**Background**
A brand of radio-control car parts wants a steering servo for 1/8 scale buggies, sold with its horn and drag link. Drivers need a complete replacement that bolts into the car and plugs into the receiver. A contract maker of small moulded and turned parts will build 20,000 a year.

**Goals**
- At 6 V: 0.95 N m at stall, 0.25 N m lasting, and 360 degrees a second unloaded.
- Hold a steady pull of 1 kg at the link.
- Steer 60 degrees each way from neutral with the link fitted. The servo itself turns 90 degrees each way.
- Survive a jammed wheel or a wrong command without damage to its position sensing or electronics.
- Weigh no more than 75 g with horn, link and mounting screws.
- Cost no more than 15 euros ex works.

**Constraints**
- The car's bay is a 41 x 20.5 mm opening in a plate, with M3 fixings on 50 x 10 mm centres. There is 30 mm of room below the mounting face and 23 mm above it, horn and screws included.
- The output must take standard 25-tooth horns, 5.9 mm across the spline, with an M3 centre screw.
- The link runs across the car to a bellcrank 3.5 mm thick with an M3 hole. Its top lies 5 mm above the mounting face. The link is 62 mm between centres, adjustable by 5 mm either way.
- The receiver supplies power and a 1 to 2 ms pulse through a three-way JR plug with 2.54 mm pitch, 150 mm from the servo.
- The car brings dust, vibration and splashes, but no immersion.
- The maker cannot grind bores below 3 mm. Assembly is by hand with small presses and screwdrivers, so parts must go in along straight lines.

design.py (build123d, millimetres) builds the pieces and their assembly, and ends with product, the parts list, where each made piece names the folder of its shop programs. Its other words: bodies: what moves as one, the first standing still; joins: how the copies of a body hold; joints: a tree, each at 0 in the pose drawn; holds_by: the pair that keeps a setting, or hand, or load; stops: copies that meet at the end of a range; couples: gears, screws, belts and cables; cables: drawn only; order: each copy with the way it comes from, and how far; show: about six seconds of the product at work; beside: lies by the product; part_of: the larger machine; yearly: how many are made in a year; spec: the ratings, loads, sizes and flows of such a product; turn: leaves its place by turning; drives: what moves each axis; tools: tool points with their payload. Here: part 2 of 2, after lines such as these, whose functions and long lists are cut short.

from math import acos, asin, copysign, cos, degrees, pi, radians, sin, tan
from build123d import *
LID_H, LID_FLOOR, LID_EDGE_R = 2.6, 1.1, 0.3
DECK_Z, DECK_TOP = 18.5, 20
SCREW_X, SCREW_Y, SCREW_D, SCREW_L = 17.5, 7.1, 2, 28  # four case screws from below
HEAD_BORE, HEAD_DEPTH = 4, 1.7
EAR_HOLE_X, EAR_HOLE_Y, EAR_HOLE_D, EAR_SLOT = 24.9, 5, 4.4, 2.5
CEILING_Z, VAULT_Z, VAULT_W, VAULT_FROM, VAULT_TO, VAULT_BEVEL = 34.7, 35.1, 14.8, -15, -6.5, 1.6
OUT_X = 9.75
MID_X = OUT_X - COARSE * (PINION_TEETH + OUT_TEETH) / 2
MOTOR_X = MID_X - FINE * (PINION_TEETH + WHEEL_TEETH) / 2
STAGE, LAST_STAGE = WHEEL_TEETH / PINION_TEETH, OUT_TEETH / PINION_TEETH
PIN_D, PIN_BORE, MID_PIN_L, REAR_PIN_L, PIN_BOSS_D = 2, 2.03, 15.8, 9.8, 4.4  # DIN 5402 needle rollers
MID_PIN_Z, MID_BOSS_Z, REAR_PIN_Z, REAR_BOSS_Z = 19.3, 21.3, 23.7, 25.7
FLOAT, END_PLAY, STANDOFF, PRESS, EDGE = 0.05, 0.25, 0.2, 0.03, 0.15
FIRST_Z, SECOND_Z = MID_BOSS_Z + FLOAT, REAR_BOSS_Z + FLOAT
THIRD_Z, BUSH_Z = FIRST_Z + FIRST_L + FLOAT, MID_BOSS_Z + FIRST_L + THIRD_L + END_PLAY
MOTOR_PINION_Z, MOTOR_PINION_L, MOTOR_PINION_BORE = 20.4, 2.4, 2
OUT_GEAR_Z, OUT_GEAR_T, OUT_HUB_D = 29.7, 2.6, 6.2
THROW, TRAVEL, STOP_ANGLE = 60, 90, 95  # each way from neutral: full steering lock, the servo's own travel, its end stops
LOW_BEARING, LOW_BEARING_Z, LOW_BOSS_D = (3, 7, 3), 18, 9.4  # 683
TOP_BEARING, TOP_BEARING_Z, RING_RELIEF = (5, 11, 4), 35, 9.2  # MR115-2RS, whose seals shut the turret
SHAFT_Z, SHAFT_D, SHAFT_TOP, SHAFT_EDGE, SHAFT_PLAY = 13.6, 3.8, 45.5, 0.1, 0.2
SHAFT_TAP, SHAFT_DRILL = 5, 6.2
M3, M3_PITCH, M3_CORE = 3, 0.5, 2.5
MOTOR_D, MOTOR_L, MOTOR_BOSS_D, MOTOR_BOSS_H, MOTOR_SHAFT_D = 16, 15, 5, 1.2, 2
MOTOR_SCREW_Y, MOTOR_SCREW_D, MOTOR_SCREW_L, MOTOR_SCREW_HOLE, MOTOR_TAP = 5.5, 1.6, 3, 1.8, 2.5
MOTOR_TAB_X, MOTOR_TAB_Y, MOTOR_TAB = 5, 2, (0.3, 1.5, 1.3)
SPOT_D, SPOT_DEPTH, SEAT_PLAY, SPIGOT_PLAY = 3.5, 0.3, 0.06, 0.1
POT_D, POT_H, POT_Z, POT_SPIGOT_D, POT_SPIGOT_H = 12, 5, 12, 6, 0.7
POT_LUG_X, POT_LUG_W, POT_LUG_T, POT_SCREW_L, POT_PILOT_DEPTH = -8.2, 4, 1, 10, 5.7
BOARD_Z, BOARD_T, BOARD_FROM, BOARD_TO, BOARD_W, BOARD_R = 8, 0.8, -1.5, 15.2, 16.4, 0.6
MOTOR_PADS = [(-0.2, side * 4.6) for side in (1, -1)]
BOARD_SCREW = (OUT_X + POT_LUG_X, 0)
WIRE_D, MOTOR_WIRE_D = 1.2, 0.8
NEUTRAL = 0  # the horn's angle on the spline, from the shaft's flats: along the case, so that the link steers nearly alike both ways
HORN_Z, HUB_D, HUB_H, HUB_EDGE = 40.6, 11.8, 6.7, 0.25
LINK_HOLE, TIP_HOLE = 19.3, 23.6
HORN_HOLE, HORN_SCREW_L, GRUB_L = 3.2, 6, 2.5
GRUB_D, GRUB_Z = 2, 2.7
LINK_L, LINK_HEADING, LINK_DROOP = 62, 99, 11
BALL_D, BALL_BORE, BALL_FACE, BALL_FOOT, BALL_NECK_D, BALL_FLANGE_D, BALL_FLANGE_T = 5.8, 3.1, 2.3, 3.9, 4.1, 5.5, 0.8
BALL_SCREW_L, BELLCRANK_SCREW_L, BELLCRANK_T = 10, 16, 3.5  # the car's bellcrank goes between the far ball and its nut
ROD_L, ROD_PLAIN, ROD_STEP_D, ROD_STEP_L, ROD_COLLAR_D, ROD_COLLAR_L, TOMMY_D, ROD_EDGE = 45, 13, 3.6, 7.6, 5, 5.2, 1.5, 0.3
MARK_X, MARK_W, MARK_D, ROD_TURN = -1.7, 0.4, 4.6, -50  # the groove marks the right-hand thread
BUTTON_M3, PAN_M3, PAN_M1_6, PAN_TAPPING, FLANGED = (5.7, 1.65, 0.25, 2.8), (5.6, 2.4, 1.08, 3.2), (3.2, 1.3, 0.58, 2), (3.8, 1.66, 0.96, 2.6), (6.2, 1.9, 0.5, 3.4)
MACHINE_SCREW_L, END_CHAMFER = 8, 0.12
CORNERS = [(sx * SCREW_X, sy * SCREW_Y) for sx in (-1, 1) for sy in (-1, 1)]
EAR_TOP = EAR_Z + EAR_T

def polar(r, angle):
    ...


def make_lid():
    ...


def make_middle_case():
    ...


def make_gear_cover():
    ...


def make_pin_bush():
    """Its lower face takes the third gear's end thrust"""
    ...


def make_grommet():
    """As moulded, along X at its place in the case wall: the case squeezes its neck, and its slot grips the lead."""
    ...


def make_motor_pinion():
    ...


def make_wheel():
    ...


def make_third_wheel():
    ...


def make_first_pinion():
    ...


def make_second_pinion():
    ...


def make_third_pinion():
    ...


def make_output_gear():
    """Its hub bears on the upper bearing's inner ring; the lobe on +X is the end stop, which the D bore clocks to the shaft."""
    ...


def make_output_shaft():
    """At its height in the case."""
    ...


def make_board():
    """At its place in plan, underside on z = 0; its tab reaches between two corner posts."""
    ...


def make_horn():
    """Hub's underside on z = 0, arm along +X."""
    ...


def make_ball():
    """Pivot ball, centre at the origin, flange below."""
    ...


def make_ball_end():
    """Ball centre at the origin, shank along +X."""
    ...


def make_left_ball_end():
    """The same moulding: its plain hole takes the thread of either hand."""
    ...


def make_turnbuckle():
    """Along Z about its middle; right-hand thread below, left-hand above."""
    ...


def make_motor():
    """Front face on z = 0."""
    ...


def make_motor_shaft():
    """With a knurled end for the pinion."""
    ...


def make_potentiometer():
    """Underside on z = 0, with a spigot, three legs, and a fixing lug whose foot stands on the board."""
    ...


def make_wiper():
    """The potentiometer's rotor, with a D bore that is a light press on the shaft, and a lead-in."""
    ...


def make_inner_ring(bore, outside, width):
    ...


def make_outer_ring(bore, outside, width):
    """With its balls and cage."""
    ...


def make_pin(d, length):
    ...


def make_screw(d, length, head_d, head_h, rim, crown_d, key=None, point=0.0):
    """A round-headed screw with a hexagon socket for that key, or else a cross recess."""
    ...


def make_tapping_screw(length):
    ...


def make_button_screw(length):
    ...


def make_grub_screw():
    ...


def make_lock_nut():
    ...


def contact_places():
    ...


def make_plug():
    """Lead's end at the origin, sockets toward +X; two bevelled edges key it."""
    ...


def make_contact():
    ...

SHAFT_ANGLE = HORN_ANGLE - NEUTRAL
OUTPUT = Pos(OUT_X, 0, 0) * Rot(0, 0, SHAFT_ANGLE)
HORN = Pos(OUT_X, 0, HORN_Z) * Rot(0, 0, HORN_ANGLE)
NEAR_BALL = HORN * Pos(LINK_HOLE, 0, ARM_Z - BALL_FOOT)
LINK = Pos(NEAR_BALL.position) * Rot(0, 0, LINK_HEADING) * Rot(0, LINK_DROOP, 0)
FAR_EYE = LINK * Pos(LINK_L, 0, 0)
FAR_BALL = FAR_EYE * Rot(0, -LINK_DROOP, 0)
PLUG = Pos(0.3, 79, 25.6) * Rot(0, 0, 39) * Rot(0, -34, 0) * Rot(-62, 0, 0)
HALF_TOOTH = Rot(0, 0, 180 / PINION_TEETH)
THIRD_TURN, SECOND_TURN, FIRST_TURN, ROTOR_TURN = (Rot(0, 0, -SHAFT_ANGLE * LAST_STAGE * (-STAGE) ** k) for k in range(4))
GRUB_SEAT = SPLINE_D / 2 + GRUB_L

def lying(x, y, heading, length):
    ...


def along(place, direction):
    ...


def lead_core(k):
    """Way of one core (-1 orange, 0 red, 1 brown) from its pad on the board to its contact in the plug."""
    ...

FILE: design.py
def motor_wire(side, pad):
    """From its tab, out under the motor's rim, and up to its pad."""
    bend = 3 * MOTOR_WIRE_D
    tab = Vector(MOTOR_X + MOTOR_TAB_X + MOTOR_TAB[0] / 2, side * MOTOR_TAB_Y, DECK_Z - MOTOR_L - MOTOR_TAB[2] / 2)
    corner = Vector(*pad, tab.Z)
    ahead = (corner - tab).normalized()
    way = [(tab, ahead), (corner - ahead * bend, ahead), ((*pad, tab.Z + bend), (0, 0, 1)), ((*pad, BOARD_Z), (0, 0, 1))]
    return [["case", list(point), list(direction)] for point, direction in way]


def lock(angle):
    """The horn that far from neutral, with the link level and its far ball moving straight across the car."""
    steer = angle - SHAFT_ANGLE
    heading = degrees(acos((polar(LINK_HOLE, NEUTRAL)[0] - polar(LINK_HOLE, NEUTRAL + angle)[0]) / LINK_L))
    return {"steer": steer, "link.turn": heading - LINK_HEADING - steer}


if __name__ == "__main__":
    wheel, ball, contact = make_wheel(), make_ball(), make_contact()
    case_screw, grub_screw = make_tapping_screw(SCREW_L), make_grub_screw()
    motor_screw = make_screw(MOTOR_SCREW_D, MOTOR_SCREW_L, *PAN_M1_6)
    machine_screw = make_screw(M3, MACHINE_SCREW_L, *FLANGED)
    assembly = Compound(children=[
        Pos(0, 0, 0) * make_middle_case(),  # Middle case-1
        Pos(0, 0, 0) * make_gear_cover(),  # Gear cover-1
        Pos(0, 0, 0) * make_lid(),  # Lid-1
        *[Pos(x, y, HEAD_DEPTH) * Rot(180, 0, 0) * case_screw for x, y in CORNERS],  # Case screw
        Pos(MOTOR_X, 0, DECK_Z) * make_motor(),  # Motor-1
        Pos(MOTOR_X, 0, DECK_Z) * make_motor_shaft(),  # Motor shaft-1
        *[Pos(MOTOR_X, side * MOTOR_SCREW_Y, DECK_TOP - SPOT_DEPTH) * motor_screw for side in (-1, 1)],  # Motor screw
        Pos(MOTOR_X, 0, MOTOR_PINION_Z + MOTOR_PINION_L) * ROTOR_TURN * Rot(180, 0, 0) * HALF_TOOTH * make_motor_pinion(),  # Motor pinion-1
        Pos(MID_X, 0, BUSH_Z) * make_pin_bush(),  # Pin bush-1
        Pos(MID_X, 0, MID_PIN_Z) * make_pin(PIN_D, MID_PIN_L),  # Middle pin-1
        Pos(MOTOR_X, 0, REAR_PIN_Z) * make_pin(PIN_D, REAR_PIN_L),  # Rear pin-1
        Pos(MID_X, 0, FIRST_Z) * FIRST_TURN * HALF_TOOTH * make_first_pinion(),  # First pinion-1
        Pos(MID_X, 0, FIRST_Z) * FIRST_TURN * wheel,  # Wheel-1
        Pos(MOTOR_X, 0, SECOND_Z) * SECOND_TURN * HALF_TOOTH * make_second_pinion(),  # Second pinion-1
        Pos(MOTOR_X, 0, SECOND_Z) * SECOND_TURN * wheel,  # Wheel-2
        Pos(MID_X, 0, THIRD_Z) * THIRD_TURN * make_third_pinion(),  # Third pinion-1
        Pos(MID_X, 0, THIRD_Z + STANDOFF) * THIRD_TURN * make_third_wheel(),  # Third wheel-1
        OUTPUT * make_output_shaft(),  # Output shaft-1
        OUTPUT * Pos(0, 0, OUT_GEAR_Z) * make_output_gear(),  # Output gear-1
        Pos(OUT_X, 0, LOW_BEARING_Z) * make_inner_ring(*LOW_BEARING),  # Lower inner ring-1
        Pos(OUT_X, 0, LOW_BEARING_Z) * make_outer_ring(*LOW_BEARING),  # Lower outer ring-1
        Pos(OUT_X, 0, TOP_BEARING_Z) * make_inner_ring(*TOP_BEARING),  # Upper inner ring-1
        Pos(OUT_X, 0, TOP_BEARING_Z) * make_outer_ring(*TOP_BEARING),  # Upper outer ring-1
        Pos(OUT_X, 0, POT_Z) * make_potentiometer(),  # Potentiometer-1
        OUTPUT * Pos(0, 0, POT_Z) * make_wiper(),  # Wiper-1
        Pos(*BOARD_SCREW, BOARD_Z) * Rot(180, 0, 0) * make_tapping_screw(POT_SCREW_L),  # Potentiometer screw-1
        Pos(0, 0, BOARD_Z) * make_board(),  # Board-1
        Pos(0, 0, LID_H) * make_grommet(),  # Grommet-1
        PLUG * make_plug(),  # Plug-1
        *[PLUG * place * contact for place in contact_places().locations],  # Plug contact
        HORN * make_horn(),  # Horn-1
        HORN * Pos(0, 0, HUB_H) * make_button_screw(HORN_SCREW_L),  # Horn screw-1
        *[HORN * Pos(0, side * GRUB_SEAT, GRUB_Z) * Rot(-90 * side, 0, 0) * grub_screw for side in (-1, 1)],  # Grub screw
        NEAR_BALL * Rot(180, 0, 0) * ball,  # Ball-1
        NEAR_BALL * Pos(0, 0, -BALL_FACE) * Rot(180, 0, 0) * make_button_screw(BALL_SCREW_L),  # Ball screw-1
        LINK * make_ball_end(),  # Ball end-1
        LINK * Pos(LINK_L / 2, 0, 0) * Rot(0, 90, 0) * Rot(0, 0, ROD_TURN) * make_turnbuckle(),  # Turnbuckle-1
        FAR_EYE * Rot(0, 0, 180) * make_left_ball_end(),  # Left ball end-1
        FAR_BALL * ball,  # Ball-2
        FAR_BALL * Pos(0, 0, BALL_FACE) * make_screw(M3, BELLCRANK_SCREW_L, *PAN_M3),  # Bellcrank screw-1
        FAR_BALL * Pos(0, 0, -BALL_FOOT - BELLCRANK_T) * Rot(180, 0, 0) * make_lock_nut(),  # Lock nut-1
        lying(-20.3, -20, -175, MACHINE_SCREW_L - END_CHAMFER * M3) * machine_screw,  # Machine screw-1
        Pos(EAR_HOLE_X, EAR_HOLE_Y, EAR_TOP) * machine_screw,  # Machine screw-2
        Pos(EAR_HOLE_X, -EAR_HOLE_Y, EAR_TOP) * machine_screw,  # Machine screw-3
        lying(3.6, -14.9, -118, MACHINE_SCREW_L - END_CHAMFER * M3) * machine_screw,  # Machine screw-4
    ])


def made(folder, material, finish):
    return {"folder": folder, "material": material, "finish": finish}


def thread(male, d, pitch, start, end):
    return {"male": male, "d": d, "pitch": pitch, "from": list(start), "to": list(end)}


def put(*copies, way=(0, 0, 1), travel=30):
    return {"put": list(copies), "from": list(way), "travel": travel}


CASE_BLACK, LINK_BLACK, BELOW = "#2e3134 plastic", "#26282c plastic", (0, 0, -1)
MOTOR = "brushed DC motor 16 x 15, 6 V, 16000 rpm, stall 1.7 A and 6 mNm, knurled shaft"
POT = "rotary position potentiometer 5k, 12 mm, 220 degrees, 3 mm D bore, press-on"
STALL_TORQUE = 0.95
JR_PLUG = "JR servo plug, 3 sockets at 2.54, 3 A"
UPPER_BEARING, GEAR_STEEL = "sealed ball bearing MR115-2RS 5 x 11 x 4", "case-hardening steel 16MnCr5"
LINK_WAY, LINK_UP = along(LINK, (1, 0, 0)), along(LINK, (0, 0, 1))
BACK = [-v for v in LINK_WAY]

product = {
    "name": "RC car steering servo with horn and drag link",
    "yearly": 20000,
    "part_of": "1/8 scale RC buggy",
    "pieces": {
        "Middle case": made("middle_case", "PA6-GF30", CASE_BLACK),
        "Gear cover": made("gear_cover", "PA6-GF30", CASE_BLACK),
        "Lid": made("lid", "PA6-GF30", CASE_BLACK),
        "Grommet": made("grommet", "rubber NBR", "black rubber"),
        "Motor pinion": made("motor_pinion", "free-cutting steel 11SMnPb30", "steel"),
        "Wheel": made("wheel", "brass C360", "brass"),
        "First pinion": made("first_pinion", "free-cutting steel 11SMnPb30", "steel"),
        # The last two stages are case hardened. At stall their flanks bear 1180 and 1560 MPa (the case: 2400), at the lasting torque 610 and 800 (1500)
        "Second pinion": made("second_pinion", GEAR_STEEL, "steel"),
        "Third wheel": made("third_wheel", GEAR_STEEL, "steel"),
        "Third pinion": made("third_pinion", GEAR_STEEL, "steel"),
        "Output gear": made("output_gear", GEAR_STEEL, "steel"),
        "Pin bush": made("pin_bush", "brass C360", "brass"),
        "Output shaft": {**made("output_shaft", "brass C360", "brass"), "threads": [thread(False, M3, M3_PITCH, (0, 0, SHAFT_TOP), (0, 0, SHAFT_TOP - SHAFT_TAP))]},
        "Board": made("board", "FR4", "green"),
        "Horn": made("horn", "aluminium 7075-T6", "#4b4d48 anodised aluminium"),
        "Ball": made("ball", "stainless steel 303", "steel"),
        "Ball end": made("ball_end", "PA6", LINK_BLACK),
        "Left ball end": made("ball_end", "PA6", LINK_BLACK),
        # Both threads form their own in the nylon; the far one is left-handed
        "Turnbuckle": {**made("turnbuckle", "cold-heading steel C10C", "#9a917a nickel"),
                       "threads": [{**thread(True, M3, -M3_PITCH, (0, 0, side * ROD_PLAIN / 2), (0, 0, side * ROD_L / 2)), "left": side > 0} for side in (-1, 1)]},
        "Motor": {"bought": MOTOR, "material": "steel", "finish": "zinc steel", "grams": 13.5,
                  "threads": [thread(False, MOTOR_SCREW_D, 0.35, (0, side * MOTOR_SCREW_Y, 0), (0, side * MOTOR_SCREW_Y, -MOTOR_TAP)) for side in (-1, 1)]},
        "Motor shaft": {"bought": MOTOR, "material": "steel", "finish": "steel", "grams": 0.45},
        "Potentiometer": {"bought": POT, "material": "PBT-GF30", "finish": "blue plastic", "grams": 1.2},
        "Wiper": {"bought": POT, "material": "acetal (POM)", "finish": "white plastic", "grams": 0.1},
        "Plug": {"bought": JR_PLUG, "material": "PA6", "finish": LINK_BLACK, "grams": 0.3},
        "Plug contact": {"bought": JR_PLUG, "material": "phosphor bronze", "finish": "brass", "grams": 0.1},
        "Lower inner ring": {"bought": "BEARING 683"},
        "Lower outer ring": {"bought": "BEARING 683"},
        "Upper inner ring": {"bought": UPPER_BEARING, "material": "steel", "finish": "steel", "grams": 0.5},
        "Upper outer ring": {"bought": UPPER_BEARING, "material": "steel", "finish": "steel", "grams": 1.1},
        "Middle pin": {"bought": f"needle roller DIN 5402 2 x {MID_PIN_L}", "material": "bearing steel 100Cr6", "finish": "steel"},
        "Rear pin": {"bought": f"needle roller DIN 5402 2 x {REAR_PIN_L}", "material": "bearing steel 100Cr6", "finish": "steel"},
        "Case screw": {"bought": f"TAPPING 2x{SCREW_L}"},
        "Potentiometer screw": {"bought": f"TAPPING 2x{POT_SCREW_L}"},
        "Motor screw": {"bought": "ISO7045 M1.6x3"},
        "Horn screw": {"bought": f"ISO7380 M3x{HORN_SCREW_L}", "finish": "blackened steel"},
        "Grub screw": {"bought": "ISO4026 M2x2.5", "finish": "steel"},
        "Ball screw": {"bought": f"ISO7380 M3x{BALL_SCREW_L}", "finish": "blackened steel"},
        "Bellcrank screw": {"bought": f"ISO7045 M3x{BELLCRANK_SCREW_L}", "finish": "blackened steel"},
        "Lock nut": {"bought": "ISO10511 M3"},
        "Machine screw": {"bought": "flange head screw M3 x 8", "material": "steel", "finish": "blackened steel"},
    },
    "bodies": {
        "case": ["Middle case-1"],
        "output": ["Output shaft-1", "Output gear-1", "Lower inner ring-1", "Upper inner ring-1", "Wiper-1",
                   "Horn-1", "Horn screw-1", "Grub screw-1", "Grub screw-2", "Ball-1", "Ball screw-1"],
        "third gear": ["Third pinion-1", "Third wheel-1"],
        "second gear": ["Second pinion-1", "Wheel-2"],
        "first gear": ["First pinion-1", "Wheel-1"],
        "rotor": ["Motor shaft-1", "Motor pinion-1"],
        "link": ["Ball end-1", "Turnbuckle-1", "Left ball end-1"],
        "far ball": ["Ball-2", "Bellcrank screw-1", "Lock nut-1"],
    },
    # Motor, horn, grub and ball screws take threadlocker, and the gears and their pins grease; neither is listed
    "joins": [
        ["Motor pinion-1", "Motor shaft-1", "press"],
        ["Wheel-1", "First pinion-1", "press"],
        ["Wheel-2", "Second pinion-1", "press"],
        ["Third wheel-1", "Third pinion-1", "press"],
        ["Output gear-1", "Output shaft-1", "press"],
        ["Upper inner ring-1", "Output shaft-1", "press"],
        ["Wiper-1", "Output shaft-1", "press"],
        ["Middle pin-1", "Middle case-1", "press"],
        ["Rear pin-1", "Middle case-1", "press"],
        ["Lower outer ring-1", "Middle case-1", "press"],
        ["Pin bush-1", "Gear cover-1", "press"],
        ["Potentiometer-1", "Board-1", "solder"],
        ["Ball-1", "Ball end-1", "snap"],
        ["Ball-2", "Left ball end-1", "snap"],
        ["Machine screw-2", "Gear cover-1", "rests"],
        ["Machine screw-3", "Gear cover-1", "rests"],
    ],
    "joints": [
        # A link that runs across the car meets the cover 64 degrees to the right of neutral and passes dead centre 76 degrees to the left,
        # both past full lock; the transmitter's end points keep within THROW
        {"name": "steer", "type": "hinge", "on": "case", "moves": "output", "at": [OUT_X, 0, CEILING_Z], "axis": [0, 0, 1],
         "range": [-TRAVEL - SHAFT_ANGLE, TRAVEL - SHAFT_ANGLE]},
        {"name": "third gear", "type": "hinge", "on": "case", "moves": "third gear", "at": [MID_X, 0, THIRD_Z], "axis": [0, 0, 1]},
        {"name": "second gear", "type": "hinge", "on": "case", "moves": "second gear", "at": [MOTOR_X, 0, SECOND_Z], "axis": [0, 0, 1]},
        {"name": "first gear", "type": "hinge", "on": "case", "moves": "first gear", "at": [MID_X, 0, FIRST_Z], "axis": [0, 0, 1]},
        {"name": "rotor", "type": "hinge", "on": "case", "moves": "rotor", "at": [MOTOR_X, 0, DECK_Z], "axis": [0, 0, 1]},
        # Both balls swivel freely, LINK_DROOP each way from level. Out of the car the link hangs with its eye against the ball screw's head,
        # and rides up on it as it rolls
        {"name": "link", "type": "ball", "on": "output", "moves": "link", "at": list(NEAR_BALL.position), "axis": LINK_UP,
         "range": {"tilt": [-10, 10], "lean": [-2 * LINK_DROOP, 0], "turn": [-212, 53]}, "holds_by": "load"},
        {"name": "far ball", "type": "ball", "on": "link", "moves": "far ball", "at": list(FAR_BALL.position), "axis": [0, 0, 1],
         "range": {"tilt": [-10, 10], "lean": [0, 2 * LINK_DROOP], "turn": [-180, 180]}, "holds_by": "load"},
    ],
    "stops": [{"joint": "link.lean", "at": 0, "between": ["Ball end-1", "Ball screw-1"]}],
    "couples": [
        {"follows": "third gear", "drive": "steer", "ratio": -LAST_STAGE, "between": ["Third pinion-1", "Output gear-1"]},
        {"follows": "second gear", "drive": "third gear", "ratio": -STAGE, "between": ["Second pinion-1", "Third wheel-1"]},
        {"follows": "first gear", "drive": "second gear", "ratio": -STAGE, "between": ["First pinion-1", "Wheel-2"]},
        {"follows": "rotor", "drive": "first gear", "ratio": -STAGE, "between": ["Motor pinion-1", "Wheel-1"]},
    ],
    # Through bridge and fuse the motor stalls at 1.55 A and 5.45 mNm; x 264 x 0.66 (0.9 a stage) = 0.95 Nm. 16000 rpm / 264 = 360 degrees a second; 0.25 Nm lasting takes 0.45 A
    "drives": [{"joint": "steer", "by": ["Motor-1", "Motor shaft-1"], "rated": 0.25, "peak": STALL_TORQUE, "speed": 360, "brake": False}],
    "tools": [{"on": "Horn-1", "at": list(NEAR_BALL.position), "payload_kg": 1}],
    # Supply: 6 V from the car's receiver, 1.55 A at stall, by the red and brown cores to J1 on the board, and through a resettable fuse
    # (holds 0.75 A, trips at 1.5 A), which opens on a short or a lasting stall and closes again when it has cooled.
    # 3.3 V, 10 mA: from the board's regulator, for the controller and the potentiometer.
    # Motor: by two wires from J2, from an H-bridge of 12 A transistors. Its gates are interlocked: it drives either way, coasts or brakes, and no state shorts the supply.
    # Potentiometer: its three legs stand in the board, the wiper on an analogue input.
    # Command: 1 to 2 ms pulses by the orange core. There is no holding brake or stop button; the car's switch cuts the supply.
    # After 0.5 s at a stall the controller is to cut the bridge to 29 percent of full drive, 0.45 A.
    # The controller's position loop is loaded through the board's UPDI pad; that program is not part of this design
    "cables": [
        *[{"d": WIRE_D, "finish": finish, "through": lead_core(k)} for k, finish in ((-1, "#d9822b plastic"), (0, "#a3262a plastic"), (1, "#4a3528 plastic"))],
        *[{"d": MOTOR_WIRE_D, "finish": finish, "through": motor_wire(side, pad)} for side, pad, finish in zip((1, -1), MOTOR_PADS, ("red plastic", "black plastic"))],
    ],
    "order": [
        put("Middle case-1"),
        {"group": "motor", "steps": [put("Motor-1", "Motor shaft-1"), put("Motor pinion-1")]},
        put("@motor", way=BELOW),
        put("Motor screw-1", "Motor screw-2"),
        put("Lower inner ring-1", "Lower outer ring-1"),
        put("Middle pin-1", "Rear pin-1"),
        {"group": "first gear", "steps": [put("First pinion-1"), put("Wheel-1", way=BELOW)]},
        put("@first gear"),
        {"group": "second gear", "steps": [put("Second pinion-1"), put("Wheel-2", way=BELOW)]},
        put("@second gear"),
        {"group": "third gear", "steps": [put("Third pinion-1"), put("Third wheel-1", way=BELOW)]},
        put("@third gear"),
        {"group": "output", "steps": [
            put("Output gear-1"), put("Upper inner ring-1", "Upper outer ring-1"), put("Output shaft-1")]},
        put("@output"),
        {"group": "cover", "steps": [put("Gear cover-1"), put("Pin bush-1", way=BELOW)]},
        put("@cover"),
        # Potentiometer, motor wires and the lead, threaded through its grommet, are soldered to the board on the bench.
        # The wiper is set to the shaft's angle, and the whole goes in, and comes out again, with one screw; the motor's tabs lie open beside it.
        {"group": "electrics", "steps": [
            put("Board-1"), put("Potentiometer-1", "Wiper-1"), put("Grommet-1", way=(1, 0, 0)),
            put("Plug-1", "Plug contact-1", "Plug contact-2", "Plug contact-3")]},
        put("@electrics", way=BELOW),
        put("Potentiometer screw-1", way=BELOW),
        put("Lid-1", way=BELOW),
        put("Case screw-1", "Case screw-2", "Case screw-3", "Case screw-4", way=BELOW, travel=40),
        put("Machine screw-2", "Machine screw-3"),
        {"group": "link", "steps": [
            put("Turnbuckle-1"), put("Ball end-1", way=BACK), put("Left ball end-1", way=LINK_WAY),
            put("Ball-1", way=LINK_UP), put("Ball-2", way=[-v for v in LINK_UP]),
            put("Bellcrank screw-1"), put("Lock nut-1", way=BELOW)]},
        {"group": "horn", "steps": [put("Horn-1"), put("@link", way=BELOW), put("Ball screw-1", way=BELOW)]},
        put("@horn"),
        put("Horn screw-1"),
        put("Grub screw-1", way=along(HORN, (0, -1, 0))),
        put("Grub screw-2", way=along(HORN, (0, 1, 0))),
        put("Machine screw-1", "Machine screw-4"),
    ],
    "show": [
        {"move": {"link.lean": -LINK_DROOP, "far ball.lean": LINK_DROOP, **lock(0)}, "seconds": 0.8},
        {"move": lock(THROW), "seconds": 1.1},
        {"move": lock(-THROW), "seconds": 2},
        {"move": lock(0), "seconds": 1.2},
        {"move": {"steer": 0, "link.turn": 0, "link.lean": 0, "far ball.lean": 0}, "seconds": 0.9},
    ],
    "beside": ["Machine screw-1", "Machine screw-4"],
    "spec": {"grams": 70, "volts": 6, "watts": 10,
             "loads": [{"joint": "steer", "newton_metres": STALL_TORQUE}, {"on": "Turnbuckle-1", "newtons": round(1000 * STALL_TORQUE / LINK_HOLE), "way": LINK_WAY}]},
}
